We need a handheld gauge for coating inspectors who check how rough blast-cleaned steel is before it's painted. It should work to ASTM D4417 method B: a flat foot rests on the peaks, a 60 degree point with a 50 micron tip radius drops into the valley, and a digital display gives the depth. They zero it on glass, then take about ten readings at each spot, looking down at the display while the gauge stands on the steel. It needs on/off, zero, units and averaging. Plan on 3,000 a year.

Range is 0 to 0.8 mm, accurate to 5 microns or 5%, whichever is larger, from 0 to 50 °C. The point should press with 1 to 2 N. Points wear, so I want 20,000 readings from one, and then the user swaps it with nothing more than one small hand tool. Use the M2.5 x 0.45 indicator thread for it. Power is AAA cells, changed without tools, with 30 hours of running per set. Readings go out as RS-232 to the cable customers already have, which ends in a 3.5 mm phone plug. Keep it within 180 x 80 x 32 mm including everything that sticks out, and under 320 g with cells. People will lean on it with 50 N, knock the foot sideways with 100 N and tug the wrist strap with 50 N. There's grit and steel dust everywhere they work.

We're an ordinary instrument maker: turning, milling, grinding, sheet work, printing and an assembly bench in house, with the usual suppliers for moulding, casting, stamping, springs, sintered parts, heat treatment, plating, circuit boards and catalogue hardware.

---

**What the brief asks of the mechanism**

The point must follow the surface over 0.8 mm with 1 to 2 N behind it, while up to 50 N of hand force goes to the foot by another path. The hardest mechanical case is the 100 N knock, because the foot is far from the hand. The hardest measuring case is 5 µm across 50 °C, in dust.

**Design decisions**

1. **Sense depth with a differential transformer.** A ferrite core rides on the plunger inside three fixed windings, so no wire moves and nothing rubs in the sensor. A caliper-type capacitive scale is simpler, but its usual 10 µm step is twice the allowance. Copper changes by 0.39% per °C, so 25 °C away from calibration shifts the coil's resistance by about 10%. The drive is therefore a regulated current, not a voltage. The core is centred when the point is flush with the foot, so a change of gain doesn't move the zero.

2. **Let the point stand 1.0 mm proud, with 1.3 mm of travel.** That covers 0.8 mm and leaves 0.3 mm past flush. A 1.5 mm pin in a 2.8 mm slot gives both stops (2.8 − 1.5 = 1.3) and keeps the rod from turning while a point is changed.

3. **Use a soft spring with a long preload.** It has 0.3 mm stainless wire, 3.3 mm mean diameter and 9 coils. The rate is 70,000 × 0.3⁴ / (8 × 3.3³ × 9) = 0.22 N/mm. Fitted at 10 mm from 15.5 mm free, it gives 1.2 N extended, 1.4 N flush and 1.5 N at the inner stop.

4. **Guide the rod closely and run it dry.** A 3.99 mm rod runs in a 4 H7 reamed bore over 29 mm. Play is 0.01 mm nominal and 0.022 mm at the bore's upper limit. Oil would hold grit, so stainless 303 runs on brass without it.

5. **Make the foot a separate screwed piece.** The foot is a 17 mm sleeve of hardened 420 steel, bonded to a threaded lock ring. A step in its bore seats on the stem's end, so it returns to the same place on the stem after every point change. Three M2.5 set screws bear on a plain 10.8 mm land, smaller than the thread, so their marks can't jam it. The user loosens them, unscrews the foot and turns out the point's holder by its 5 mm grip.

6. **Run one brass stem from foot to housing.** Its 18 mm hexagon lies in four saddles in each half of the housing. Under the 100 N knock the worst section is the thread relief at the collar, 10.8 mm outside and 4 mm inside. Stress is 100 × 45 / 121 mm³ = 37 MPa. If only the first and last saddles bear, 19.5 mm apart, the first takes 100 × 75.5 / 19.5 = 387 N, or 31 MPa over 1.2 × 10.4 mm of ABS.

7. **Close the neck with a collar.** The neck is 28 mm across with a 15 mm barrel in it, which leaves 6.5 mm a side. A screw well with its walls needs 7.2 mm. A stainless collar slips over a 24 mm spigot instead and tightens against the stem's shoulder. An O-ring, squeezed from 1.5 to 1.2 mm, holds the plastic against the collar's rim.

8. **Put four AAA cells in series, side by side.** At 0.15 W and 6 V the circuit draws 25 mA, so a 1,000 mAh set lasts about 40 hours. Two cells would need a step-up converter: 83 mW (the same 25 mA at 3.3 V) at 2.4 V and 85% efficiency is 40 mA, or 25 hours, which misses the target. Stacking the cells two by two would add 10.5 mm to a 28 mm body and break the 32 mm limit. A resettable fuse is soldered between the plus contact's tag and its lead. Without it, a pinched or chafed lead could short the cells, and leads and cells could get hot enough to burn someone. It holds 0.2 A, eight times the 25 mA drawn, and trips at 0.4 A.

9. **Mould the housing in ABS with 2 mm walls.** Aluminium of the same thickness would add about 39 g over the outline's area alone (2 × 59 cm² × 0.2 cm × 1.65 g/cm³). That is a large part of the mass reserve, and aluminium couldn't flex as the moulded wire clips must.

10. **Tilt the display 29° toward the top end.** It then faces an inspector looking down at a standing gauge. The four keys are embossed in one polycarbonate film over tall switches, so no gap round a key lets dust in.

11. **Hang both harnesses on service loops.** Two plugs join the halves electrically. Loops of 60 and 65 mm let them be fitted with the front half held 45 mm away. Clips in the rear half take the pull off the solder joints.

**Making, at 3,000 a year**

- Housing halves and battery door: injection moulded ABS. Side openings run to the seam, so they need no slides.
- Window: laser-cut 1 mm acrylic, flat.
- Key film: hot embossed, then trimmed.
- Stem: sawn and turned from 18 mm hexagon brass, cross drilled, and reamed last so that drilling burrs don't stay in the guide.
- Collar, lock ring, spring cap, follower, strap eye, point holder: turned.
- Foot sleeve: turned, hardened, then lapped, because any error in its face enters the 5 µm.
- Rod: turned, slotted, ground to 3.99 mm.
- Point: carbide, pressed, sintered and ground; its tip radius is eroded and polished.
- Core: pressed and fired ferrite.
- Bobbin: glass-filled PBT moulded over its pins, then wound and varnished.
- Shield: cut from steel tube, zinc plated.
- Cell contacts: stamped steel, nickel plated.
- Springs: coiled from wire.
- Main board: etched, assembled and varnished.
- Bought: cells, display, switches, jack, fuse, screws, pins, O-ring, grommet.

**Assembly**

1. Braze the point into its holder. Bond core and follower to the rod, and the sleeve to the lock ring.
2. Wind the bobbin, solder the leads to its pins through the cap's grommet, then bond bobbin, shield and stem together.
3. Slide the rod in from the foot's end. Fit stop pin, grub screw and point.
4. Add spring, cap, second grub screw and O-ring.
5. Fit window, display, board and key film to the front half.
6. Fit the contacts to the rear half and solder the fuse to the plus tag. Add the supply leads, probe and strap eye, and clip in the leads.
7. Connect both plugs, close the halves, drive four screws and tighten the collar.
8. Screw the foot home and lock it. Add cells and door, then calibrate.

**Check against the brief**

- Standard's point, 60° and 50 µm: met.
- Range 0.8 mm: met, with 1.0 mm to flush.
- 5 µm or 5%, 0 to 50 °C: to be tested.
- Point force 1 to 2 N: met by calculation, 1.2 to 1.5 N over the whole travel.
- 20,000 readings per point: to be tested.
- Point change with one small hand tool: met, a hex key. M2.5 x 0.45: met.
- AAA cells without tools: met.
- 30 hours: about 40 by calculation at room temperature; to be tested, also at 0 °C, where the cells give less.
- 3.5 mm plug: met. RS-232 output: to be tested with the board.
- Four functions, one key each: met for the keys; what they do is to be tested with the board.
- Size within 180 x 80 x 32 mm: met, 162 x 69.3 x 28.5 mm over point, strap eye and keys.
- Mass under 320 g: met by calculation, at no more than 280 g.
- 50 N lean: met. It reaches the foot through collar, stem and sleeve, at under 1 MPa on the stem's end.
- 100 N knock: the stem holds by calculation, at 37 MPa in brass that yields at over 120 even when annealed. The saddles put 31 MPa on the ABS, which yields at about 40 at room temperature but lower at 50 °C. Whether they hold there isn't shown: it must be worked out with the grade's yield at 50 °C, and the 1.2 mm ribs thickened if that falls short. The foot's bond and the case screws are to be tested.
- 50 N strap tug: the eye's 2.4 mm neck sees 50 × 2.4 / 1.36 = 88 MPa sideways, under the same 120 for brass. The wall round it is to be tested.
- Grit and dust: to be tested.

The weak spot is the guide, whose only seal is its close fit. Cleaning it means taking off foot, collar and four screws to reach the stop pin. A seal would add friction to the plunger's 1.4 N, so this stays open. Before release, either a light wiper must be drawn at the stem's end and its drag worked out against the 1 to 2 N, or the buyer must be asked whether such cleaning is acceptable.

design.py (build123d, millimetres) builds the pieces and their assembly, and ends with product, the parts list, where each made piece names the folder of its shop programs. Its other words: bodies: what moves as one, the first standing still; joins: how the copies of a body hold; joints: a tree, each at 0 in the pose drawn; after: joints that move first; holds_by: the pair that keeps a setting, or hand, or load; lifted: off the floor for this move; stops: copies that meet at the end of a range; springs: their two ends; order: each copy with the way it comes from, and how far; show: about six seconds of the product at work; comes_out: pulls right out; in_place: wound, tied or threaded where it sits; limbs: a latch, tab or flap that bends as part of its piece; yearly: how many are made in a year; spec: the ratings, loads, sizes and flows of such a product; turn: leaves its place by turning; harnesses: wires and cables with their ends, holds and runs, cut to length. Part 1 of 2:

FILE: design.py
"""Handheld surface profile gauge: a sprung carbide point in a flat foot, read by a differential transformer."""
from functools import cache
from itertools import accumulate, chain, pairwise
from math import copysign, cos, dist, radians, sin, tan

from build123d import *


# Housing. y runs from the foot's face to the display; each shell lies outside up, its seam at z = 0.
HALF, WALL, DRAFT, PLAY, SLIP = 14, 2, 1, 0.2, 0.05
NECK_Y, NECK_D, LENGTH, WIDTH, WIDEST_Y = 50.5, 28, 161, 65, 132
PLAN = [  # a point of the seam, and the point where the rounded side meets the flat face
    ((NECK_D / 2, NECK_Y), (0.5, NECK_Y)), ((15, 61), (2.5, 63.5)), ((18.5, 70.5), (8, 75.5)),
    ((23.5, 79), (15, 83.5)), ((27.5, 87.5), (20, 90.5)), ((30.5, 100), (23.5, 101)),
    ((32, 116), (25.5, 116.5)), ((WIDTH / 2, WIDEST_Y), (26, WIDEST_Y)), ((31.5, 146), (25.5, 145.5)),
    ((30.5, 153.5), (25, 152)), ((29, 157.5), (24, 154.5)), ((25.5, 159.5), (22, 155.5)),
    ((14, 160.5), (13, 156.5)), ((0, LENGTH), (0, 157))]
LIP_INSET, LIP_H, LIP_RUNS = 1.1, 1.2, ((61, 119), (136, 153))
SPIGOT_D, SPIGOT_L = 24, 5  # inside the collar
RIB, RIB_DRAFT = 1.2, 0.6
DIMPLE_Y, DIMPLE_R, DIMPLE_DEPTH = 70.5, 28, 2.2
CREASE_Y, SLOPE_ANGLE, SLOPE_WALL, DISPLAY_DOWN = 139, 29, 2.4, 12
SLOPE = Plane(Pos(0, CREASE_Y, HALF) * Rot(-SLOPE_ANGLE, 0, 0))
DISPLAY = Plane(SLOPE.location * Pos(0, DISPLAY_DOWN))
OPENING = (42.5, 13)
WINDOW_W, WINDOW_H, WINDOW_BULGE, WINDOW_R, WINDOW_T = 54, 19.5, 1.4, 3, 1
LCD, LCD_GUIDE_L, LCD_GUIDE_Z = (46, 17, 2.5), 6, 3
OVERLAY_SIDE = [(24.5, 134.5), (25, 124), (22.5, 112), (15.5, 101.5), (0, 95)]
OVERLAY_DIP_Y, OVERLAY_T, OVERLAY_Z = 131, 0.254, HALF - 0.3  # film of 0.010 inch
KEY_Y, KEY_PITCH, POWER_Y, KEY_D = 114.5, 12, 103.5, 8
KEY_RISE, KEY_HOLE, KEY_TRAVEL = 0.5, 4.5, 0.25  # the keys stand clear of the switches' stems
KEY_ROOM, KEY_SINK, KEY_LAND = 16, 0.5, 3
KEYS = {"units": (-KEY_PITCH, KEY_Y), "zero": (0, KEY_Y), "average": (KEY_PITCH, KEY_Y), "power": (0, POWER_Y)}
JACK_X, JACK_Y, JACK_Z, JACK_NOSE_D, JACK_NOSE_L, PORT_D, PORT_X = 29.5, 125, 2.5, 5, 2.5, 8.5, 31.4
JACK, JACK_PEGS, JACK_PEG_HOLE = (14.5, 6, 5), (3.5, 10.5), 1.7
EYE_X, EYE_Y, EYE_D, EYE_L, EYE_R, EYE_HOLE, EYE_HOLE_Z = 32.4, 123, 3.2, 4.4, 1.2, 1.5, 2.4
EYE_NECK_D, EYE_NECK_L, EYE_HEAD_D, EYE_HEAD_L = 2.4, 2.6, 6, 1.5

# Board and screws
BOARD_Z, BOARD_T, BOARD_Y0, BOARD_Y1 = JACK_Z + JACK[2] / 2, 1.6, 85.5, 137
BOARD_TOP = BOARD_Z + BOARD_T
BOARD_SIDE = [(22, BOARD_Y0), (26.5, 100), (28.8, 118), (28.8, BOARD_Y1)]
BOARD_SCREWS = [(s * x, y) for x, y in ((19, 99), (19, 133.5)) for s in (-1, 1)]
CASE_SCREWS = [(s * x, y) for x, y in ((12, 82), (26.4, 142)) for s in (-1, 1)]
SCREW_D, BOARD_SCREW_L, CASE_SCREW_L, SCREW_HEAD_D, SCREW_HEAD_H = 2.2, 6.5, 9.5, 4.2, 1.8
PILOT_D, CLEAR_D, BOSS_D, WELL_D, WELL_FLOOR = 1.6, 2.5, 4.4, 4.8, 1.6
SWITCH_W, SWITCH_H, STEM_KEY_D, SWITCH_TALL = 6, 3.5, 3.5, 7.5
PLUG_X, PLUG_Y, PROBE_WAYS, SUPPLY_WAYS = 14, 91, 5, 2  # JST SH headers, top entry
TAIL_Y, TAPE_Y = 130, 3  # the socket for the LCD's tail, and its tape from the LCD's middle

# Cell bay, door and contacts
CELL_D, CELL_L, CELL_PITCH, CELL_Z = 10.3, 44.3, 10.8, 7
CELL_X = [(k - 1.5) * CELL_PITCH for k in range(4)]
BAY_Y, BAY_W, BAY_L, BAY_FLOOR = 124.5, 4 * CELL_PITCH, 50.5, 1.8
BAY_Y0, BAY_Y1 = BAY_Y - BAY_L / 2, BAY_Y + BAY_L / 2
BRIDGES, TERMINALS = [(-CELL_PITCH, BAY_Y1), (0, BAY_Y0), (CELL_PITCH, BAY_Y1)], [(x, BAY_Y0) for x in CELL_X[::3]]
MINUS_ENDS = list(zip(CELL_X, 2 * (BAY_Y1, BAY_Y0)))
CONTACT_SLOT, KEEPER_W, KEEPER_T, DIVIDER_L, DIVIDER_H = 0.6, 3.6, 1, 38, 3
DOOR_W, DOOR_Y0, DOOR_Y1, DOOR_T, DOOR_SWING = 45, 96, 154.5, 1.5, 35
DOOR_Z, CATCH_Z, BARB_Z = HALF - DOOR_T, HALF - WALL - 0.1, HALF - DOOR_T - RIB - 0.1
TAB_X, TAB_W, TAB_L, TAB_ROOM, NAIL_NOTCH = 12, 6, 1.6, 3.5, (12, 8)
NAIL_LIP_W, NAIL_LIP_L, NAIL_LIP_T = 5, 0.8, 0.7
LATCH_W, LATCH_T, LATCH_GAP, LATCH_Z, LATCH_LEAN, LATCH_SWING, BARB, BARB_L = 12, 1.35, 2, 3, 0.3, 8, 1.2, 3.2
LATCH_Y = DOOR_Y0 - LATCH_GAP - LATCH_T
STRIP_T, CONTACT_H, PIP_Y, PIP_D, PIP_H = 0.3, 10.4, CELL_Z - BAY_FLOOR, 2, 0.7
TAG_W, TAG_L, TAG_HOLE, TAG_R, TAG_ANGLE = 2.6, 4.8, 1.2, 0.3, 90
CELL_SPRING_D, CELL_SPRING_WIRE, CELL_SPRING_FREE, CELL_SPRING_COILS = 4.4, 0.4, 10, 5  # about as wide as the 4.3 minus contact of IEC R03
CELL_SPRING_L = BAY_L - CELL_L - PIP_H - 2 * STRIP_T

# Probe
FINE_D, FINE_PITCH, RELIEF_D, RELIEF_L = 12, 0.75, 10.8, 1.6  # ISO fine thread M12 x 0.75
EDGE, LEAD = 0.3, 0.6  # chamfers of edges and of threads
FOOT_D, FOOT_HOLE, SLEEVE_L, RING_L = 17, 3, 30, 5
FOOT_WALL, FOOT_ROOM, SLEEVE_BORE, BUSH_Y, LAND_L = 2.5, 6, 14.5, 18, 4
SET_D, SET_L, SET_MOUTH, SET_Y, SET_ANGLES = 2.5, 3, 2.9, SLEEVE_L + RING_L / 2, (-40, 80, 200)
COLLAR_Y, COLLAR_BAND, COLLAR_NOSE_D, NOSE_RECESS_D, NOSE_RECESS = 37, 10, 20, 17, 0.6
COLLAR_L = NECK_Y - COLLAR_Y
COLLAR_BORE, COLLAR_DEPTH = SPIGOT_D + PLAY / 2, SPIGOT_L + 0.5
PROUD, TRAVEL, CONE = 1, 1.3, 60

# Inside the probe
STEM_Y, BARREL_Y, BARREL_D = 15, NECK_Y - COLLAR_DEPTH, 15
ORING_CORD, ORING_ROOM = 1.5, 1.2
FLANGE_Y, FLANGE_AF = NECK_Y + WALL + ORING_ROOM, 18
SADDLES = [56 + k * 6.5 for k in range(4)]
GUIDE_D, COIL_Y, COIL_BORE, FUNNEL_Y, FUNNEL_L, CAP_BORE = 4, 50, 10.1, 65, 2, 12
PIN_Y, PIN_D, PIN_L, PIN_HOLE, GRUB_D, GRUB_L, GRUB_TAP = 47.5, 1.5, 8, 1.6, 2, 3, 4.2
LEAD_X, LEAD_HOLE, GROMMET_D, GROMMET_BORE, GROMMET_LIP = 3.9, 2.5, 3.6, 1.5, 0.8
ROD_Y, ROD_D, WAIST_Y, ROD_END_D, ROD_END, ROD_DRILL, ROD_TAP = 8, 3.99, 44, 2, 61.5, 7.2, 6
TIP_THREAD, TIP_PITCH, TIP_THREAD_L, TIP_RELIEF_D, TIP_RELIEF_L = 2.5, 0.45, 5, 1.9, 1.1  # indicator point M2.5
HOLDER_Y, HOLDER_NOSE_D, GRIP_Y, GRIP_D = 1, 2.5, 3.5, 5
POINT_D, POINT_L, POINT_TIP_R, POINT_SEAT = 1.5, 5.5, 0.05, 1.55
POINT_DEPTH, TIP_ARC = POINT_L - PROUD - HOLDER_Y, 90 - CONE / 2
CONE_Y = POINT_D / 2 / tan(radians(CONE / 2)) - POINT_TIP_R * (1 / sin(radians(CONE / 2)) - 1) - PROUD
CHEEK, CHAMBER, BOBBIN_BORE, BOBBIN_HUB, BOBBIN_D, WINDING_D, NOTCH_W = 0.8, 3, 4.8, 6.6, 8.8, 8.4, 1.2
PIN_CHEEK, SOLDER_PIN_D, SOLDER_PIN_L, SOLDER_DEPTH, SOLDER_R = 3, 0.6, 5.5, 2.2, 3.45
SOLDER_PINS = [(SOLDER_R * cos(radians(a)), SOLDER_R * sin(radians(a))) for a in (-75, -35, 35, 75)]
BOBBIN_L, SHIELD_D, SHIELD_WALL = 3 * (CHEEK + CHAMBER) + PIN_CHEEK, 10, 0.5
SOLDER_Y = COIL_Y + BOBBIN_L - SOLDER_DEPTH
WINDING_Y = [COIL_Y + CHEEK + k * (CHEEK + CHAMBER) for k in range(3)]
CORE_D, CORE_BORE, CORE_L = 3.7, 2.1, 8
CORE_Y = WINDING_Y[1] + (CHAMBER - CORE_L) / 2 - PROUD  # the pick-ups balance when the point is flush
FOLLOWER_Y, FOLLOWER_L, FOLLOWER_BORE, FOLLOWER_DEPTH, PEG_D, PEG_L = CORE_Y + CORE_L, 4, 2.05, 3, 2.8, 2
SPRING_Y, SPRING_D, SPRING_WIRE, SPRING_L, SPRING_FREE, SPRING_COILS = FOLLOWER_Y + FOLLOWER_L, 3.6, 0.3, 10, 15.5, 9
CAP_Y, CAP_L, CAP_HEAD, CAP_PEG_L, EARTH_D, EARTH_L = SPRING_Y + SPRING_L, 4, 1, 5, 1.5, 2.5
STEM_END, CAP_GRUB_Y = CAP_Y + CAP_L, CAP_Y + 1.5

# Wiring, with the latch's guard and two clips in the rear shell; places are in the gauge's frame
GUARD_Y, GUARD_W = LATCH_Y - BARB - 1, LATCH_W + 2 * RIB + 5 * PLAY
SUPPLY_CLIP, SUPPLY_SEAT, SUPPLY_CLIP_L = (0, 110, 15), 1.5, 4  # long enough to pinch the twisted pair however it lies
PROBE_CLIP, PROBE_SEAT = (-5, 87.5, 10), 1.6  # tight on the five twisted leads
SEAT_H, CLIP_TOP, CLIP_BEAD, CLIP_MOUTH, CLIP_FLARE = 2.6, 2.8, 0.15, 0.8, 20
TAG_Y, TAG_Z = BAY_Y0 - 1.9, HALF + 0.4  # where a lead hooks through a terminal's tag
FUSE, FUSE_LAP = (4.5, 3.2, 1), 0.6  # one end laps the plus tag, and the lead lies along the other
FUSE_X = CELL_X[3] - TAG_W / 2 + FUSE_LAP - FUSE[0] / 2
LAP = 1  # of a lead's bare end on its pin or post
WIRE_D, WIRE_X = 0.075, WINDING_D / 2 + 0.1  # the windings' wire, over the enamel


def both_sides(points):
    """The points of a right half, then their mirror images."""
    return [*points, *((-x, y) for x, y in reversed(points) if abs(x) > 1e-6)]


def disc(d, z0, z1, mode=Mode.ADD):
    """A round length on the axis of the piece that is being built."""
    with Locations((0, 0, (z0 + z1) / 2)):
        Cylinder(d / 2, z1 - z0, mode=mode)


def bore(d, z0, z1):
    disc(d, z0, z1, Mode.SUBTRACT)


def rims(part, d, *heights):
    """The round edges of diameter d at these heights."""
    return [e for e in part.edges().filter_by(GeomType.CIRCLE)
            if abs(e.radius - d / 2) < 1e-3 and any(abs(e.arc_center.Z - z) < 1e-3 for z in heights)]


def post(places, size, z0, z1, draft=DRAFT, radius=0):
    """Round or oblong posts of this size at z0, which widen by their draft toward z1."""
    with BuildPart(mode=Mode.PRIVATE) as posts:
        with BuildSketch(Plane.XY.offset(z0)), Locations(*places):
            if not isinstance(size, tuple):
                Circle(size / 2)
            elif radius:
                RectangleRounded(*size, radius)
            else:
                Rectangle(*size)
        extrude(amount=z1 - z0, taper=-draft)
    return posts.part


@cache
def hull(wall=0):
    """Half of the housing's form, or what lies a wall inside it."""
    stations = [0, *accumulate(dist(a, b) for a, b in pairwise(both_sides([seam for seam, _ in PLAN])))]
    outlines = []
    for angle in (0, 15, 30, 45, 60, 75, 88):
        rise = sin(radians(angle)) / sin(radians(88))
        share = 0.95 * (1 - cos(radians(angle))) + 0.05 * rise
        points = []
        for seam, flat in PLAN:
            inward = Vector(flat) - Vector(seam)
            point = Vector(seam) + inward.normalized() * (wall + (inward.length - wall) * share)
            points.append((point.X, point.Y))
        points = [(x, y, (HALF - wall) * rise) for x, y in both_sides(points)]
        side = Edge.make_spline(points, [(0, 1, 0), (0, -1, 0)], parameters=stations, scale=False)
        outlines.append(Wire([side, Edge.make_line(points[-1], points[0])]))
    return Solid.make_loft(outlines)


def lip(inset, z0, z1, longer=0):
    """The seam's outline, set in, from z0 to z1; it stays clear of jack and strap eye."""
    with BuildPart(mode=Mode.PRIVATE) as plug:
        extrude(hull(inset).faces().sort_by(Axis.Z)[0].moved(Pos(0, 0, z0)), z1 - z0, dir=(0, 0, 1))
        ends = [0, *chain(*LIP_RUNS), LENGTH + 1]
        for y0, y1 in zip(ends[::2], ends[1::2]):
            with Locations((0, (y0 + y1) / 2)):
                Box(WIDTH, y1 - y0 - 2 * longer, HALF, mode=Mode.SUBTRACT)
    return plug.part


def half_round(d, y0, y1):
    with BuildPart(mode=Mode.PRIVATE) as half:
        with BuildSketch(Plane.ZX.offset(y0)):
            Circle(d / 2)
        extrude(amount=y1 - y0)
        split(bisect_by=Plane.XY)
    return half.part


def notch(d, x0, x1, y, z):
    """An opening through a side wall, round about (y, z) and open toward the seam."""
    with BuildPart(mode=Mode.PRIVATE) as cutter:
        with BuildSketch(Plane.YZ.offset(x0)), Locations((y, z - d / 2)):
            SlotCenterToCenter(d, d, rotation=90)
        extrude(amount=x1 - x0)
    return cutter.part


@cache
def room():
    """The inside of a shell, with the saddles that close on the stem's hexagon without play."""
    with BuildPart(mode=Mode.PRIVATE) as saddles:
        add(post([(0, y) for y in SADDLES], (WIDTH, RIB), 0, HALF, RIB_DRAFT))
        with BuildSketch(Plane.XZ):
            RegularPolygon(FLANGE_AF / 2, 6, major_radius=False)
        extrude(amount=-STEM_END, mode=Mode.SUBTRACT)
    with BuildPart(mode=Mode.PRIVATE) as inside:
        add(hull(WALL))
        split(bisect_by=Plane(Pos(0, NECK_Y + WALL, FLANGE_AF / 2) * Rot(-90 - RIB_DRAFT, 0, 0)))
        add(saddles.part, mode=Mode.SUBTRACT)
    return inside.part


def eye_seat(side):
    """A flat inside the wall, which fills the strap eye's groove."""
    x = EYE_X - EYE_NECK_L + SLIP + WALL / 2
    return post([(side * x, EYE_Y)], (WALL, EYE_HEAD_D + 1), 0, HALF, RIB_DRAFT)


def window_outline(grow=0):
    x, y = WINDOW_W / 2 + grow, WINDOW_H / 2 + grow
    with BuildSketch(mode=Mode.PRIVATE) as outline:
        with BuildLine():
            for s in (-1, 1):
                ThreePointArc((-x, s * y), (0, s * (y + WINDOW_BULGE)), (x, s * y))
                ThreePointArc((s * x, -y), (s * (x + WINDOW_BULGE), 0), (s * x, y))
        make_face()
        fillet(outline.vertices(), WINDOW_R + grow)
    return outline.sketch


def overlay_outline(grow=0):
    middle = Vector(0, KEY_Y)
    side = [p + (p - middle).normalized() * grow for p in map(Vector, both_sides(OVERLAY_SIDE))]
    with BuildSketch(mode=Mode.PRIVATE) as outline:
        with BuildLine():
            Spline(side)
            ThreePointArc(side[-1], (0, OVERLAY_DIP_Y + grow), side[0])
        make_face()
        fillet(outline.vertices(), 1.5)
    return outline.sketch


@cache
def front_form():
    """The front shell as it looks from outside."""
    with BuildPart(mode=Mode.PRIVATE) as form:
        add(hull())
        split(bisect_by=SLOPE, keep=Keep.BOTTOM)
        add(half_round(SPIGOT_D, NECK_Y - SPIGOT_L, NECK_Y))
        with Locations((0, DIMPLE_Y, HALF - DIMPLE_DEPTH + DIMPLE_R)):
            Sphere(DIMPLE_R, rotation=(90, 0, 0), mode=Mode.SUBTRACT)
        with BuildSketch(Plane.XY.offset(OVERLAY_Z)):
            add(overlay_outline(PLAY))
        extrude(amount=1, mode=Mode.SUBTRACT)
        with BuildSketch(Plane.XY.offset(OVERLAY_Z - KEY_SINK)):  # the keys flex into a shallow room, whose floor backs them
            SlotCenterPoint(KEYS["zero"], KEYS["units"], KEY_ROOM)
            lowest = OVERLAY_SIDE[-1][1] + KEY_LAND + KEY_ROOM / 2
            SlotCenterPoint((0, (KEY_Y + lowest) / 2), (0, lowest), KEY_ROOM)
        extrude(amount=WALL, mode=Mode.SUBTRACT)
        with BuildSketch(DISPLAY.offset(-WINDOW_T)):
            add(window_outline(PLAY))
        extrude(amount=2 * WINDOW_T, mode=Mode.SUBTRACT)
        with BuildSketch(DISPLAY.offset(-WINDOW_T)):  # the recess's upper wall stands along the pull
            add(window_outline(1.5 * PLAY))
        extrude(amount=2 * WINDOW_T, dir=(0, 0, 1), mode=Mode.SUBTRACT)
    return form.part


def make_front_shell():
    with BuildPart() as hollow:
        add(room())
        split(bisect_by=SLOPE.offset(-SLOPE_WALL), keep=Keep.BOTTOM)
        add(lip(LIP_INSET - PLAY, -1, LIP_H + PLAY, PLAY))
        with Locations((0, DIMPLE_Y, HALF - DIMPLE_DEPTH + DIMPLE_R)):
            Sphere(DIMPLE_R + WALL, rotation=(90, 0, 0), mode=Mode.SUBTRACT)
        add(post(CASE_SCREWS, BOSS_D, 0, HALF), mode=Mode.SUBTRACT)
        add(post(BOARD_SCREWS, BOSS_D, BOARD_TOP, HALF), mode=Mode.SUBTRACT)
        add(eye_seat(1), mode=Mode.SUBTRACT)
        guides = [(s * (LCD[0] / 2 + PLAY + RIB / 2), DISPLAY.origin.Y) for s in (-1, 1)]
        add(post(guides, (RIB, LCD_GUIDE_L), LCD_GUIDE_Z, HALF, RIB_DRAFT), mode=Mode.SUBTRACT)  # they centre the LCD
    with BuildPart() as shell:
        add(front_form())
        add(hollow.part, mode=Mode.SUBTRACT)
        open_neck_and_sides(1)
        with BuildSketch(DISPLAY.offset(-WINDOW_T)):
            RectangleRounded(*OPENING, 0.5)
        extrude(amount=WALL, dir=(0, 0, 1), both=True, mode=Mode.SUBTRACT)
        with BuildSketch(Plane.XY.offset(HALF)), Locations(*KEYS.values()):
            Circle(KEY_HOLE / 2)
        extrude(amount=-2 * WALL, mode=Mode.SUBTRACT)
        add(post(BOARD_SCREWS, PILOT_D, HALF - WALL, BOARD_TOP, RIB_DRAFT), mode=Mode.SUBTRACT)
        add(post(CASE_SCREWS, PILOT_D, CASE_SCREW_L, 0, RIB_DRAFT), mode=Mode.SUBTRACT)
    return shell.part


def open_neck_and_sides(side):
    """Cuts the seats of stem, jack and strap eye in the front (1) or rear (-1) shell."""
    add(half_round(SPIGOT_D - 2 * WALL, COLLAR_Y, NECK_Y), mode=Mode.SUBTRACT)
    add(half_round(BARREL_D + PLAY / 2, COLLAR_Y, FLANGE_Y), mode=Mode.SUBTRACT)
    add(notch(EYE_NECK_D, side * JACK_X, side * WIDTH, EYE_Y, 0), mode=Mode.SUBTRACT)
    # the jack's round recess runs straight on to the seam
    add(notch(PORT_D, -side * PORT_X, -side * WIDTH, JACK_Y, side * JACK_Z), mode=Mode.SUBTRACT)
    add(notch(JACK_NOSE_D + 2 * PLAY, -side * JACK_X, -side * WIDTH, JACK_Y, side * JACK_Z), mode=Mode.SUBTRACT)


def door_plate(grow, z0, z1):
    size = (DOOR_W + 2 * grow, DOOR_Y1 - DOOR_Y0 + 2 * grow)
    return post([(0, (DOOR_Y0 + DOOR_Y1) / 2)], size, z0, z1, 0, 2 + grow)


def nail_notch(grow, z0, z1):
    return post([(0, LATCH_Y)], tuple(size + 2 * grow for size in NAIL_NOTCH), z0, z1, DRAFT, 2 + grow)


@cache
def rear_form():
    """The rear shell as it looks from outside."""
    with BuildPart(mode=Mode.PRIVATE) as bay:
        add(post([(0, BAY_Y)], (BAY_W, BAY_L), BAY_FLOOR, HALF, RIB_DRAFT))  # four IEC R03 cells
        dividers = [(k * CELL_PITCH, BAY_Y) for k in (-1, 0, 1)]
        add(post(dividers, (RIB, DIVIDER_L), BAY_FLOOR + DIVIDER_H, 0), mode=Mode.SUBTRACT)
        for y, way, steps in ((BAY_Y0, 1, (-2, -1, 1, 2)), (BAY_Y1, -1, (-2, 0, 2))):  # T-ribs keep the contacts
            stems = [(k * CELL_PITCH, y) for k in steps]
            heads = [(x, y + way * (CONTACT_SLOT + KEEPER_T / 2)) for x, _ in stems]
            add(post(stems, (RIB, 2 * KEEPER_T), DOOR_Z, 0, RIB_DRAFT), mode=Mode.SUBTRACT)
            add(post(heads, (KEEPER_W, KEEPER_T), DOOR_Z, 0, RIB_DRAFT), mode=Mode.SUBTRACT)
    with BuildPart(mode=Mode.PRIVATE) as form:
        add(hull())
        add(half_round(SPIGOT_D, NECK_Y - SPIGOT_L, NECK_Y))
        add(door_plate(PLAY, DOOR_Z, HALF + 1), mode=Mode.SUBTRACT)
        add(nail_notch(0, DOOR_Z, HALF + 1), mode=Mode.SUBTRACT)
        add(bay.part, mode=Mode.SUBTRACT)
        add(post(CASE_SCREWS, WELL_D, WELL_FLOOR, HALF + 1), mode=Mode.SUBTRACT)
    return form.part


def wire_clip(at, seat, length, root_z, turn=0):
    """A forked rib: leads are pushed through its flared mouth and snap past two beads into the seat."""
    (x, y, z), throat = at, (seat - 2 * CLIP_BEAD, 2 * length)
    with BuildPart(mode=Mode.PRIVATE) as clip:
        add(post([(0, 0)], (seat + 2 * RIB, length), -CLIP_TOP, z - root_z, RIB_DRAFT))
        with BuildSketch(Plane.XZ):
            SlotOverall(SEAT_H, seat, rotation=90)
        extrude(amount=length, both=True, mode=Mode.SUBTRACT)
        add(post([(0, 0)], throat, 0, -CLIP_TOP, RIB_DRAFT), mode=Mode.SUBTRACT)
        add(post([(0, 0)], throat, CLIP_MOUTH - CLIP_TOP, -CLIP_TOP, CLIP_FLARE), mode=Mode.SUBTRACT)
    return Pos(-x, y, HALF - z) * Rot(0, 0, turn) * clip.part


def make_rear_shell():
    tabs = [(s * TAB_X, DOOR_Y1 + PLAY) for s in (-1, 1)]
    with BuildPart() as hollow:
        add(room())
        add(lip(WALL, -2 * LIP_H, 0))
        add(post([(0, BAY_Y)], (BAY_W + 2 * RIB, BAY_L + 2 * RIB), BAY_FLOOR - RIB, HALF, RIB_DRAFT, RIB), mode=Mode.SUBTRACT)
        add(door_plate(PLAY + RIB, DOOR_Z - RIB, HALF), mode=Mode.SUBTRACT)
        add(nail_notch(RIB, DOOR_Z - RIB, HALF), mode=Mode.SUBTRACT)
        cheeks = [(s * (GUARD_W - RIB) / 2, (GUARD_Y + BAY_Y0) / 2) for s in (-1, 1)]  # cheeks and guard keep the leads out of the latch
        add(post(cheeks, (RIB, BAY_Y0 - GUARD_Y), BAY_FLOOR - RIB, HALF, RIB_DRAFT), mode=Mode.SUBTRACT)
        add(post([(0, GUARD_Y - RIB / 2)], (GUARD_W, RIB), BAY_FLOOR - RIB, HALF, RIB_DRAFT), mode=Mode.SUBTRACT)
        add(eye_seat(-1), mode=Mode.SUBTRACT)
        add(post(CASE_SCREWS, WELL_D + 2 * RIB, 0, HALF), mode=Mode.SUBTRACT)
        add(post(CASE_SCREWS[2:], (2 * WELL_D, WELL_D + 2 * PLAY), 0, HALF), mode=Mode.SUBTRACT)  # the upper wells join bay and side walls
        add(post(tabs, (TAB_W + 2 * PLAY, 2 * (TAB_L + PLAY)), CELL_Z, HALF - WALL, 0))
        add(post([(x, y - TAB_ROOM / 2) for x, y in tabs], (TAB_W + 2 * PLAY, TAB_ROOM), CELL_Z, HALF, 0))
        add(post([(0, DOOR_Y0 - LATCH_GAP / 2)], (LATCH_W + 3 * PLAY, LATCH_GAP + 2 * LATCH_T + 4 * PLAY), CELL_Z, HALF + 1, 0))
    with BuildPart() as shell:
        add(rear_form())
        add(lip(LIP_INSET, -LIP_H, 0))
        add(hollow.part, mode=Mode.SUBTRACT)
        open_neck_and_sides(-1)
        add(wire_clip(SUPPLY_CLIP, SUPPLY_SEAT, SUPPLY_CLIP_L, HALF - RIB))
        add(wire_clip(PROBE_CLIP, PROBE_SEAT, RIB, DOOR_T + PLAY, 90))
        with Locations(*CASE_SCREWS):
            bore(CLEAR_D, -1, WELL_FLOOR)
        slots = [(x, y + copysign(RIB / 2, BAY_Y - y)) for x, y in BRIDGES + TERMINALS]  # for the contacts' tags
        add(post(slots, (TAG_W + 3 * PLAY, RIB), 0, BAY_FLOOR, 0), mode=Mode.SUBTRACT)
    return shell.part


def make_battery_door():
    middle = DOOR_Y0 - LATCH_GAP / 2
    with BuildPart() as plate:  # bevelled at the tabs' end, so that it can swing
        add(door_plate(0, DOOR_Z, HALF))
        extrude(plate.faces().sort_by(Axis.Z)[0], 2 * DOOR_T, dir=(0, -tan(radians(DOOR_SWING)), 1), mode=Mode.INTERSECT)
    with BuildPart() as door:
        with BuildSketch(Plane.YZ):  # the latch, a U-shaped spring with two barbs and a lip for the nail between them
            for half, mode in ((LATCH_GAP / 2 + LATCH_T, Mode.ADD), (LATCH_GAP / 2, Mode.SUBTRACT)):
                with BuildLine():
                    legs = Polyline((middle - half + LATCH_LEAN, LATCH_Z), (middle - half, HALF),
                                    (middle + half, HALF), (middle + half - LATCH_LEAN, LATCH_Z))
                    TangentArc(legs @ 1, legs @ 0, tangent=legs % 1)
                make_face(mode=mode)
        extrude(amount=LATCH_W, both=True)
        with BuildSketch(Plane.YZ.offset(NAIL_LIP_W / 2), Plane.YZ.offset(-NAIL_LIP_W / 2 - LATCH_W)):
            Polygon((LATCH_Y - BARB, BARB_Z), (LATCH_Y - BARB, BARB_Z - 0.5), (LATCH_Y + PLAY, BARB_Z - BARB_L),
                    (LATCH_Y + PLAY, BARB_Z), align=None)
        extrude(amount=LATCH_W)
        add(post([(0, LATCH_Y)], (NAIL_LIP_W, 2 * NAIL_LIP_L), HALF - NAIL_LIP_T, HALF, 0))
        add(post([(0, middle)], (LATCH_W, LATCH_W), HALF, 0, -DRAFT), mode=Mode.INTERSECT)
        add(plate.part)
        for x in (-TAB_X, TAB_X):
            add(post([(x, DOOR_Y1 - RIB / 2)], (TAB_W, RIB), CATCH_Z, DOOR_Z, 0))
            add(post([(x, DOOR_Y1 + (TAB_L - RIB) / 2)], (TAB_W, TAB_L + RIB), CATCH_Z - RIB, CATCH_Z, 0))
    return door.part


def make_window():
    with BuildPart() as window:
        extrude(window_outline(), WINDOW_T, dir=(0, 0, 1))
    return window.part


def make_overlay():
    with BuildPart() as overlay:
        extrude(overlay_outline(), OVERLAY_T, dir=(0, 0, 1))
        for z, mode in ((OVERLAY_T, Mode.ADD), (0, Mode.SUBTRACT)):  # embossed keys
            with Locations(*[(x, y, z + KEY_RISE / 2) for x, y in KEYS.values()]):
                Cone(KEY_D / 2 + KEY_RISE, KEY_D / 2, KEY_RISE, mode=mode)
    return overlay.part


def make_board():
    with BuildPart() as board:
        with BuildSketch():
            Polygon(*both_sides(BOARD_SIDE), align=None)
            with Locations(*BOARD_SCREWS):
                Circle(CLEAR_D / 2, mode=Mode.SUBTRACT)
            with Locations(*[(x - JACK_X, JACK_Y) for x in JACK_PEGS]):
                Circle(JACK_PEG_HOLE / 2, mode=Mode.SUBTRACT)
        extrude(amount=BOARD_T)
    return board.part


def contact_width(cells):
    return cells * CELL_PITCH - RIB - 2 * PLAY


def flat_contact(cells):
    """A plate with a tag, and a pip for each cell: it meets the plus pole, or centres a spring."""
    with BuildPart(mode=Mode.PRIVATE) as plate:
        with BuildSketch():
            with Locations((0, CONTACT_H / 2)):
                RectangleRounded(contact_width(cells), CONTACT_H, 0.5)
            RectangleRounded(TAG_W, 2 * TAG_L, 0.5)
            with Locations((0, TAG_W / 2 - TAG_L)):
                Circle(TAG_HOLE / 2, mode=Mode.SUBTRACT)
        extrude(amount=STRIP_T)
        for z, mode in ((STRIP_T, Mode.ADD), (0, Mode.SUBTRACT)):
            with Locations((0, PIP_Y, z + PIP_H / 2)), GridLocations(CELL_PITCH, 0, cells, 1):
                Cone(PIP_D / 2 + PIP_H, PIP_D / 2, PIP_H, mode=mode)
    return plate.part


def contact(cells):
    """The plate as fitted: its tag is bent over behind the bay's floor."""
    flat, root, bend = flat_contact(cells), Plane.ZX.offset(-RIB), Axis((0, -RIB, -TAG_R), (1, 0, 0))
    allowance = radians(TAG_ANGLE) * (TAG_R + STRIP_T / 2)
    with BuildPart(mode=Mode.PRIVATE) as bent:
        add(flat)
        split(bisect_by=root)
        revolve(bent.faces().sort_by(Axis.Y)[0], bend, TAG_ANGLE)
        add(flat.moved(Pos(0, allowance)).split(root, Keep.BOTTOM).rotate(bend, TAG_ANGLE))
    return bent.part


def make_bridge():
    return contact(2)


def make_terminal():
    return contact(1)


def make_strap_eye():
    with BuildPart() as eye:
        disc(EYE_D, 0, EYE_L)
        fillet(rims(eye, EYE_D, EYE_L), EYE_R)
        disc(EYE_NECK_D, -EYE_NECK_L, 0)
        disc(EYE_HEAD_D, -EYE_NECK_L - EYE_HEAD_L, -EYE_NECK_L)
        with Locations((0, 0, EYE_HOLE_Z)):
            Cylinder(EYE_HOLE / 2, 2 * EYE_D, rotation=(0, 90, 0), mode=Mode.SUBTRACT)
    return eye.part


# The probe's pieces stand on its axis z, with z = 0 at the foot's face; -y is the gauge's front.
def radial(angle, z, r):
    """A place on the probe at radius r, its own z pointing outward; angle 0 is the front."""
    return Pos(0, 0, z) * Rot(0, 0, angle) * Rot(90, 0, 0) * Pos(0, 0, r)


def make_collar():
    """Its floor seats on the stem's shoulder; the O-ring presses the shells against its rim."""
    with BuildPart() as collar:
        disc(NECK_D, NECK_Y - COLLAR_BAND, NECK_Y)
        with Locations((0, 0, COLLAR_Y)):
            Cone(COLLAR_NOSE_D / 2, NECK_D / 2, COLLAR_L - COLLAR_BAND, align=(Align.CENTER, Align.CENTER, Align.MIN))
        bore(COLLAR_BORE, NECK_Y - COLLAR_DEPTH, NECK_Y)
        bore(FINE_D, COLLAR_Y, NECK_Y)
        bore(NOSE_RECESS_D, COLLAR_Y, COLLAR_Y + NOSE_RECESS)
        chamfer(rims(collar, NECK_D, NECK_Y) + rims(collar, COLLAR_BORE, NECK_Y), EDGE)
        chamfer(rims(collar, FINE_D, COLLAR_Y + NOSE_RECESS, BARREL_Y), EDGE / 2)
    return collar.part


def make_lock_ring():
    """The foot sleeve is bonded on its threaded bush, so the set screws lock both."""
    top = SLEEVE_L + RING_L
    with BuildPart() as ring:
        disc(FOOT_D, SLEEVE_L, top)
        disc(SLEEVE_BORE - SLIP, BUSH_Y, SLEEVE_L)
        bore(FINE_D, BUSH_Y, top)
        chamfer(rims(ring, SLEEVE_BORE - SLIP, BUSH_Y), EDGE)
        chamfer(rims(ring, FOOT_D, SLEEVE_L, top) + rims(ring, FINE_D, BUSH_Y, top), EDGE / 2)
        with Locations(*[radial(a, SET_Y, 0) for a in SET_ANGLES]):
            bore(SET_D, 0, FOOT_D)
            with Locations((0, 0, FOOT_D / 2)):
                Cone(0, SET_MOUTH, SET_MOUTH, mode=Mode.SUBTRACT)
    return ring.part


def make_foot_sleeve():
    """The step in its bore seats on the stem's end, which gives the point's projection."""
    with BuildPart() as sleeve:
        disc(FOOT_D, 0, SLEEVE_L)
        bore(SLEEVE_BORE, STEM_Y, SLEEVE_L)
        bore(FOOT_ROOM, FOOT_WALL, STEM_Y)
        bore(FOOT_HOLE, 0, FOOT_WALL)
        chamfer(rims(sleeve, FOOT_D, 0) + rims(sleeve, SLEEVE_BORE, SLEEVE_L), EDGE)
        chamfer(rims(sleeve, FOOT_D, SLEEVE_L), EDGE / 2)
    return sleeve.part


def make_stem():
    with BuildPart() as stem:
        disc(RELIEF_D, STEM_Y, BARREL_Y)
        disc(FINE_D, STEM_Y, SET_Y - LAND_L / 2)  # the set screws bear on a plain land, below the thread's root
        disc(FINE_D, SET_Y + LAND_L / 2, BARREL_Y - RELIEF_L)
        disc(BARREL_D, BARREL_Y, FLANGE_Y)
        with BuildSketch(Plane.XY.offset(FLANGE_Y)):
            RegularPolygon(FLANGE_AF / 2, 6, major_radius=False)
        extrude(amount=STEM_END - FLANGE_Y)
        bore(GUIDE_D, STEM_Y, COIL_Y)
        bore(COIL_BORE, COIL_Y, STEM_END)
        with Locations((0, 0, FUNNEL_Y + FUNNEL_L / 2)):
            Cone(COIL_BORE / 2, CAP_BORE / 2, FUNNEL_L, mode=Mode.SUBTRACT)
        bore(CAP_BORE, FUNNEL_Y + FUNNEL_L, STEM_END)
        chamfer(rims(stem, FINE_D, STEM_Y), LEAD - 0.05)
        chamfer(rims(stem, BARREL_D, BARREL_Y) + rims(stem, CAP_BORE, STEM_END), EDGE)
        chamfer(rims(stem, GUIDE_D, STEM_Y), EDGE / 2)
        with Locations(radial(0, PIN_Y, 0)):
            bore(PIN_HOLE, -PIN_L / 2, BARREL_D)
            bore(GRUB_D, BARREL_D / 2 - GRUB_TAP, BARREL_D)
        with Locations(radial(0, CAP_GRUB_Y, 0)):
            bore(GRUB_D, 0, FLANGE_AF)
    return stem.part


def make_rod():
    """Its waist keeps the slot's edges off the guide. With the stop pin out, it draws toward the foot for cleaning."""
    with BuildPart() as rod:
        disc(ROD_D, ROD_Y, WAIST_Y)
        disc(CORE_D, WAIST_Y, CORE_Y)
        disc(ROD_END_D, CORE_Y, ROD_END)
        chamfer(rims(rod, ROD_D, ROD_Y) + rims(rod, CORE_D, CORE_Y) + rims(rod, ROD_END_D, ROD_END), EDGE / 2)
        chamfer(rims(rod, ROD_D, WAIST_Y), EDGE / 3)
        bore(TIP_THREAD - TIP_PITCH, ROD_Y, ROD_Y + ROD_DRILL)
        bore(TIP_THREAD, ROD_Y, ROD_Y + ROD_TAP)
        with BuildSketch(Plane.XZ), Locations((0, PIN_Y - TRAVEL / 2)):
            SlotOverall(PIN_D + TRAVEL, PIN_HOLE, rotation=90)
        extrude(amount=ROD_D, both=True, mode=Mode.SUBTRACT)
    return rod.part


def make_tip_holder():
    with BuildPart() as holder:
        disc(HOLDER_NOSE_D, HOLDER_Y, GRIP_Y)
        disc(GRIP_D, GRIP_Y, ROD_Y)
        disc(TIP_RELIEF_D, ROD_Y, ROD_Y + TIP_RELIEF_L)
        disc(TIP_THREAD, ROD_Y + TIP_RELIEF_L, ROD_Y + TIP_THREAD_L)
        chamfer(rims(holder, GRIP_D, GRIP_Y, ROD_Y) + rims(holder, TIP_THREAD, ROD_Y + TIP_THREAD_L), EDGE)
        bore(POINT_SEAT, HOLDER_Y, HOLDER_Y + POINT_DEPTH)
    return holder.part


def tip_arc(angle):
    """Radius and height of the point's ball, so many degrees from the axis."""
    return POINT_TIP_R * sin(radians(angle)), POINT_TIP_R * (1 - cos(radians(angle))) - PROUD


def make_point():
    """The stylus of ASTM D4417 method B: a 60 degree cone that ends in a radius of 0.05."""
    r, top = POINT_D / 2, POINT_L - PROUD
    with BuildPart() as point:
        with BuildSketch(Plane.XZ):
            with BuildLine():
                ball = ThreePointArc(tip_arc(0), tip_arc(TIP_ARC / 2), tip_arc(TIP_ARC))
                Polyline(ball @ 1, (r, CONE_Y), (r, top), (0, top), ball @ 0)
            make_face()
        revolve(axis=Axis.Z)
    return point.part


def tube(outside, inside, z0, length):
    with BuildPart() as ring:
        disc(outside, z0, z0 + length)
        bore(inside, z0, z0 + length)
    return ring.part


def make_core():
    return tube(CORE_D, CORE_BORE, CORE_Y, CORE_L)


def make_shield():
    return tube(SHIELD_D, SHIELD_D - 2 * SHIELD_WALL, COIL_Y, BOBBIN_L)


def make_winding():
    return tube(WINDING_D, BOBBIN_HUB, 0, CHAMBER)


def make_spring():
    return tube(SPRING_D, SPRING_D - 2 * SPRING_WIRE, 0, SPRING_L)


def make_cell_spring():
    return tube(CELL_SPRING_D, CELL_SPRING_D - 2 * CELL_SPRING_WIRE, 0, CELL_SPRING_L)


def make_bobbin():
    with BuildPart() as bobbin:
        for k, thickness in enumerate((CHEEK, CHEEK, CHEEK, PIN_CHEEK)):
            with BuildSketch(Plane.XY.offset(k * (CHEEK + CHAMBER))):
                Circle(BOBBIN_D / 2)
                with Locations((BOBBIN_D / 2, 0)):  # the wires' way to the pins
                    Rectangle(BOBBIN_D - BOBBIN_HUB - 2 * PLAY, NOTCH_W, mode=Mode.SUBTRACT)
            extrude(amount=thickness)
        disc(BOBBIN_HUB, 0, BOBBIN_L)
        add(post([(0, 0)], BOBBIN_BORE, 0, BOBBIN_L, RIB_DRAFT), mode=Mode.SUBTRACT)
        with Locations(*SOLDER_PINS):  # the pins are moulded in
            bore(SOLDER_PIN_D, BOBBIN_L - SOLDER_DEPTH, BOBBIN_L)
    return bobbin.part


def make_follower():
    with BuildPart() as follower:
        disc(CORE_D, FOLLOWER_Y, SPRING_Y)
        disc(PEG_D, SPRING_Y, SPRING_Y + PEG_L)
        chamfer(rims(follower, PEG_D, SPRING_Y + PEG_L), EDGE)
        bore(FOLLOWER_BORE, FOLLOWER_Y, FOLLOWER_Y + FOLLOWER_DEPTH)
    return follower.part


def make_spring_cap():
    """A plug with a peg for the spring, a hole for the leads, and a post for the lead that earths the probe."""
    top = STEM_END + CAP_HEAD
    with BuildPart() as cap:
        disc(PEG_D, CAP_Y - CAP_PEG_L, CAP_Y)
        disc(CAP_BORE - SLIP, CAP_Y, STEM_END)
        disc(BARREL_D, STEM_END, top)
        disc(EARTH_D, top, top + EARTH_L)
        chamfer(rims(cap, PEG_D, CAP_Y - CAP_PEG_L) + rims(cap, CAP_BORE - SLIP, CAP_Y), EDGE)
        with Locations((LEAD_X, 0)):
            bore(LEAD_HOLE, CAP_Y, top)
    return cap.part


# Bought parts
def make_pin(d, z0, z1):
    with BuildPart() as pin:
        disc(d, z0, z1)
    return pin.part


def make_set_screw(d, length):
    with BuildPart() as screw:
        disc(d, -length, 0)
        chamfer(rims(screw, d, -length), EDGE)
        with BuildSketch():
            RegularPolygon(d / 4, 6, major_radius=False)
        extrude(amount=-0.4 * length, mode=Mode.SUBTRACT)
    return screw.part


def make_screw(length):
    with BuildPart() as screw:
        disc(SCREW_HEAD_D, 0, SCREW_HEAD_H)
        fillet(rims(screw, SCREW_HEAD_D, SCREW_HEAD_H), 0.8)
        disc(SCREW_D, -length, 0)
    return screw.part


def make_cell():
    with BuildPart() as cell:
        disc(CELL_D, 0, CELL_L - 1.2)
        disc(3.7, 0, CELL_L)
    return cell.part


def make_grommet():
    panel = CAP_L + CAP_HEAD
    with BuildPart() as grommet:
        disc(GROMMET_D, -GROMMET_LIP, 0)
        disc(LEAD_HOLE, 0, panel)
        disc(GROMMET_D, panel, panel + GROMMET_LIP)
        bore(GROMMET_BORE, -GROMMET_LIP, panel + GROMMET_LIP)  # tight on the four leads
    return grommet.part


def make_o_ring():
    with BuildPart() as ring:
        Torus((BARREL_D + ORING_CORD) / 2, ORING_CORD / 2)
    return ring.part


def make_lcd():
    return post([(0, 0)], LCD[:2], -LCD[2], 0, 0)


def make_switch():
    return post([(0, 0)], (SWITCH_W, SWITCH_W), 0, SWITCH_H, 0)


def make_fuse():
    return post([(0, 0)], FUSE[:2], 0, FUSE[2], 0)


def make_jack():
    with BuildPart() as jack:  # for a 3.5 mm phone plug, IEC 60603-11
        Box(*JACK, align=(Align.MIN, Align.CENTER, Align.CENTER))
        with Locations(Rot(0, 90, 0)):
            disc(JACK_NOSE_D, -JACK_NOSE_L, 0)
            bore(3.6, -JACK_NOSE_L, 12)
        with Locations(*[(x, 0, JACK[2] / 2) for x in JACK_PEGS]):
            disc(JACK_PEG_HOLE - PLAY, 0, 1)
    return jack.part


FRONT = Pos(0, 0, HALF)
REAR = FRONT * Rot(0, 180, 0)
PROBE = FRONT * Rot(-90, 0, 0)
UP, DOWN, HEADWARD, FOOTWARD = (0, 0, 1), (0, 0, -1), (0, 1, 0), (0, -1, 0)


def contact_place(x, y):
    """Upright against an end wall of the bay, the pips toward the cells."""
    way = 1 if y < BAY_Y else -1
    return REAR * Plane((x, y, BAY_FLOOR), x_dir=(-way, 0, 0), z_dir=(0, way, 0)).location

if __name__ == "__main__":
    board_screw, case_screw = make_screw(BOARD_SCREW_L), make_screw(CASE_SCREW_L)
    set_screw, cell, cell_spring = make_set_screw(SET_D, SET_L), make_cell(), make_cell_spring()
    bridge, terminal, winding = make_bridge(), make_terminal(), make_winding()
    switch, key_stem = make_switch(), make_pin(STEM_KEY_D, SWITCH_H, SWITCH_TALL)
    grub_screw, solder_pin = make_set_screw(GRUB_D, GRUB_L), make_pin(SOLDER_PIN_D, 0, SOLDER_PIN_L)
    assembly = Compound(children=[
        REAR * make_rear_shell(),  # Rear shell-1
        FRONT * make_front_shell(),  # Front shell-1
        REAR * make_battery_door(),  # Battery door-1
        FRONT * DISPLAY.offset(-WINDOW_T).location * make_window(),  # Window-1
        FRONT * DISPLAY.offset(-SLOPE_WALL).location * make_lcd(),  # LCD-1
        FRONT * Pos(0, 0, OVERLAY_Z) * make_overlay(),  # Overlay-1
        FRONT * Pos(0, 0, BOARD_Z) * make_board(),  # Board-1
        *[FRONT * Pos(x, y, BOARD_TOP) * switch for x, y in KEYS.values()],  # Switch
        *[FRONT * Pos(x, y, BOARD_TOP) * key_stem for x, y in KEYS.values()],  # Switch stem
        FRONT * Pos(-JACK_X, JACK_Y, JACK_Z) * make_jack(),  # Jack-1
        *[REAR * Pos(x, y, -BOARD_Z) * board_screw for x, y in BOARD_SCREWS],  # Board screw
        *[REAR * Pos(x, y, WELL_FLOOR) * case_screw for x, y in CASE_SCREWS],  # Case screw
        FRONT * Pos(EYE_X, EYE_Y) * Rot(0, 90, 0) * make_strap_eye(),  # Strap eye-1
        *[contact_place(x, y) * bridge for x, y in BRIDGES],  # Bridge contact
        *[contact_place(x, y) * terminal for x, y in TERMINALS],  # Terminal contact
        FRONT * Pos(FUSE_X, TAG_Y) * make_fuse(),  # Fuse-1
        *[contact_place(x, y) * Pos(0, PIP_Y, STRIP_T) * cell_spring for x, y in MINUS_ENDS],  # Cell spring
        *[contact_place(x, y) * Pos(0, PIP_Y, STRIP_T + CELL_SPRING_L) * cell for x, y in MINUS_ENDS],  # Cell
        PROBE * make_stem(),  # Stem-1
        PROBE * Pos(0, 0, FLANGE_Y - ORING_ROOM / 2) * make_o_ring(),  # O-ring-1
        PROBE * make_collar(),  # Collar-1
        PROBE * make_lock_ring(),  # Lock ring-1
        *[PROBE * radial(a, SET_Y, RELIEF_D / 2 + SET_L) * set_screw for a in SET_ANGLES],  # Set screw
        PROBE * make_foot_sleeve(),  # Foot sleeve-1
        PROBE * make_rod(),  # Rod-1
        PROBE * make_tip_holder(),  # Tip holder-1
        PROBE * make_point(),  # Point-1
        PROBE * make_core(),  # Core-1
        PROBE * make_follower(),  # Follower-1
        PROBE * radial(0, PIN_Y, -PIN_L / 2) * make_pin(PIN_D, 0, PIN_L),  # Stop pin-1
        PROBE * radial(0, PIN_Y, PIN_L / 2 + GRUB_L) * grub_screw,  # Grub screw-1
        PROBE * radial(0, CAP_GRUB_Y, (CAP_BORE - SLIP) / 2 + GRUB_L) * grub_screw,  # Grub screw-2
        PROBE * Pos(LEAD_X, 0, CAP_Y) * make_grommet(),  # Grommet-1
        PROBE * make_shield(),  # Shield-1
        PROBE * Pos(0, 0, COIL_Y) * make_bobbin(),  # Bobbin-1
        *[PROBE * Pos(0, 0, y) * winding for y in WINDING_Y],  # Winding
        *[PROBE * Pos(x, y, SOLDER_Y) * solder_pin for x, y in SOLDER_PINS],  # Solder pin
        PROBE * Pos(0, 0, SPRING_Y) * make_spring(),  # Spring-1
        PROBE * make_spring_cap(),  # Spring cap-1
    ])


def made(folder, material, finish, *threads, **more):
    return {"folder": folder, "material": material, "finish": finish, **({"threads": threads} if threads else {}), **more}


def thread(male, z0, z1, d=FINE_D, pitch=FINE_PITCH):
    return {"male": male, "d": d, "pitch": pitch, "from": [0, 0, z0], "to": [0, 0, z1]}


def copies(name, count):
    return [f"{name}-{k + 1}" for k in range(count)]


def put(names, way, travel):
    return {"put": [names] if isinstance(names, str) else names, "from": list(way), "travel": travel}


def end(copy, by, at, out, **more):
    return {"on": copy, "by": by, "at": at, "out": out, **more}


def hold(by, at, along, **more):
    return {"by": by, "at": at, "along": along, **more}


def twisted(*via):
    return {"via": via, "cover": "twisted"}


def on_lcd(y, depth):
    return (FRONT * DISPLAY.location * Pos(0, y, -SLOPE_WALL - depth)).position


def on_winding(k, share, z, out=HEADWARD):
    """Where a winding's own wire leaves it, this share of the way along its chamber."""
    return end(f"Winding-{k + 1}", "lead", (WIRE_X, WINDING_Y[k] + share * CHAMBER, HALF + z), out)


def coil_wire(net, start, finish, *way):
    """The winding's own wire, laid along the bobbin's notches and varnished with the coil."""
    return {"name": f"Coil {net.lower()}", "after": "Winding-3", "ends": {"start": start, "finish": finish},
            "runs": [{"via": ["start", *way, "finish"], "dressed": True}],
            "cables": [{"kind": "1x0.003 brown enamelled wire", "d": WIRE_D, "from": "start", "to": "finish",
                        "cores": [[net, "1", "1", "brown", COIL_AMPS]]}]}


def coil_tail(pin, start, length):
    """From a winding round the cheek's rim to the foot of its pin, where it is wrapped and soldered."""
    (x, y), middle = SOLDER_PINS[pin], Vector(0, COIL_Y + BOBBIN_L + SOLDER_PIN_D, HALF)
    foot, rim = middle + (x, 0, -y), middle + Vector(x + SOLDER_R, 0, -y).normalized() * BOBBIN_D / 2
    wrap = end(f"Solder pin-{pin + 1}", "solder", foot, rim - foot)
    return coil_wire(COIL_LEADS[pin][0], start, wrap, length, (WIRE_X, COIL_Y + BOBBIN_L, start["at"][2]), rim)


SHELL_FINISH, TACTILE = "#2b2e31 plastic", f"tactile switch 6 x 6 x {SWITCH_TALL} SMD, 1.6 N, 12 V 50 mA"
CONTACTS = ["Terminal contact-1", *copies("Bridge contact", 3), "Terminal contact-2"]  # from plus to minus
SPRUNG = dict(zip(copies("Cell spring", 4), CONTACTS[1:]))
DOOR_PIVOT, DOOR_OUT = (0, DOOR_Y1, DOOR_T + PLAY), (0, -cos(radians(DOOR_SWING)), -sin(radians(DOOR_SWING)))
SUPPLY_AMPS, COIL_AMPS, LCD_AMPS = 0.1, 0.008, 0.001
COIL_LEADS = [("DRIVE", "orange", 8), ("RETURN", "brown", 6.2), ("PICKUP", "white", 6.2), ("MID", "blue", 8)]  # net, colour, length in the probe

# Both plugs hang on service loops, which reach with the front shell 45 off and then lie inside the seam
SUPPLY_HARNESS = {
    "name": "Supply", "after": "Fuse-1",
    "ends": {"plus": end("Fuse-1", "solder", (FUSE_X - FUSE[0] / 2 - 2 * PLAY, TAG_Y, HALF + FUSE[2] / 2), HEADWARD),  # minus hooks through its tag's hole
             "minus": end(CONTACTS[-1], "solder", (CELL_X[0], TAG_Y, TAG_Z), HEADWARD),
             "plug": {"board": "Board-1", "ref": "J1"}},
    "holds": {"clip": hold("Rear shell-1", SUPPLY_CLIP, HEADWARD)},
    "runs": [["plus", 18.5, (8, 103, 14), "clip"], ["minus", 23, (-8, 103, 14), "clip"],
             twisted("clip", 65, (9, 119, 15), (19.5, 108, 15), (21, 96, 14.5), (18, 92, 7), "plug")],
    "wires": [["VBAT", "plus.1", "plug.1", "AWG28 red", SUPPLY_AMPS], ["GND", "minus.1", "plug.2", "AWG28 black", SUPPLY_AMPS]],
}
PROBE_HARNESS = {
    "name": "Probe", "after": "@cap",
    "ends": {**{f"pin{n}": end(f"Solder pin-{n}", "solder", (x, SOLDER_Y + SOLDER_PIN_L - LAP, HALF - y), HEADWARD, after="Shield-1")
                for n, (x, y) in enumerate(SOLDER_PINS, 1)},
             "earth": end("Spring cap-1", "solder", (0, STEM_END + CAP_HEAD + EARTH_L - LAP, HALF - EARTH_D / 2), HEADWARD, after="Grommet-1"),
             "plug": {"board": "Board-1", "ref": "J3"}},
    "holds": {"inside": hold("Grommet-1", (LEAD_X, CAP_Y, HALF), HEADWARD),
              "outside": hold("Grommet-1", (LEAD_X, STEM_END + CAP_HEAD, HALF), HEADWARD),
              "clip": hold("Rear shell-1", PROBE_CLIP, (-1, 0, 0), after="@probe")},
    "runs": [*[[f"pin{n}", length, "inside"] for n, (_, _, length) in enumerate(COIL_LEADS, 1)],
             ["inside", CAP_L + CAP_HEAD, "outside"], twisted("outside", 17, "clip"), ["earth", 11, "clip"],
             twisted("clip", 60, (-13, 88, 10), (-21, 90, 10), (-25, 97, 11), (-25.5, 104, 8.5), (-24.5, 97, 6), (-18, 93, 6), "plug")],
    "wires": [*[[net, f"pin{n}.1", f"plug.{n}", f"AWG32 PTFE {colour}", COIL_AMPS] for n, (net, colour, _) in enumerate(COIL_LEADS, 1)],
              ["GND", "earth.1", "plug.5", "AWG32 PTFE green"]],
}
LCD_TAIL = {  # folded back from the glass's ledge; polyimide tape takes the pull off its bond
    "name": "Display", "after": "Board screw-4",
    "ends": {"ledge": end("LCD-1", "lead", on_lcd(LCD[1] / 2, LCD[2] / 2), DISPLAY.y_dir, row=(1, 0, 0)),
             "socket": {"board": "Board-1", "ref": "J4"}},
    "holds": {"tape": hold("tape", on_lcd(TAPE_Y, LCD[2] + 0.1), -DISPLAY.y_dir, on="LCD-1", row=(1, 0, 0))},
    "runs": [["ledge", 11.5, on_lcd(LCD[1] / 2, 2 * LCD[2]), "tape", 14, "socket"]],
    "cables": [{"kind": "FFC 4-way 1.0 pitch", "from": "ledge", "to": "socket",
                "cores": [[net, str(n), str(n), "orange", LCD_AMPS] for n, net in enumerate(("+3V3A", "SDA", "SCL", "GND"), 1)]}],
}
COIL_WIRES = [  # both ends of the drive and one of each pick-up; the pick-ups are wound from one wire, opposed
    coil_tail(0, on_winding(1, 0.1, 0.4), 13), coil_tail(1, on_winding(1, 0.9, 0.2), 9),
    coil_tail(2, on_winding(0, 0.1, -0.2), 15), coil_tail(3, on_winding(2, 0.9, -0.4), 7),
    coil_wire("LINK", on_winding(0, 0.9, 0), on_winding(2, 0.1, 0, FOOTWARD), 5.2)]

product = {
    "name": "Handheld surface profile gauge",
    "yearly": 3000,
    "pieces": {
        "Front shell": made("front_shell", "ABS", SHELL_FINISH),
        "Rear shell": made("rear_shell", "ABS", SHELL_FINISH),
        "Battery door": made("battery_door", "ABS", SHELL_FINISH),
        "Window": made("window", "acrylic", "clear"),
        "Overlay": made("overlay", "PC", "#9a9ca8 plastic", flexible=True),
        "Board": made("board", "FR4", "green plastic"),
        "Bridge contact": made("bridge", "steel DC01", "nickel", set=True),
        "Terminal contact": made("terminal", "steel DC01", "nickel", set=True),
        "Cell spring": made("cell_spring", "spring steel", "nickel"),
        "Strap eye": made("strap_eye", "brass C360", "nickel"),
        "Stem": made("stem", "brass C360", "brass", thread(True, STEM_Y, SET_Y - LAND_L / 2), thread(True, SET_Y + LAND_L / 2, BARREL_Y - RELIEF_L)),
        "Collar": made("collar", "stainless steel 303", "polished stainless steel", thread(False, COLLAR_Y, NECK_Y - COLLAR_DEPTH)),
        "Lock ring": made("lock_ring", "stainless steel 303", "polished stainless steel", thread(False, BUSH_Y, SLEEVE_L + RING_L)),
        "Foot sleeve": made("foot_sleeve", "stainless steel 420", "polished stainless steel"),
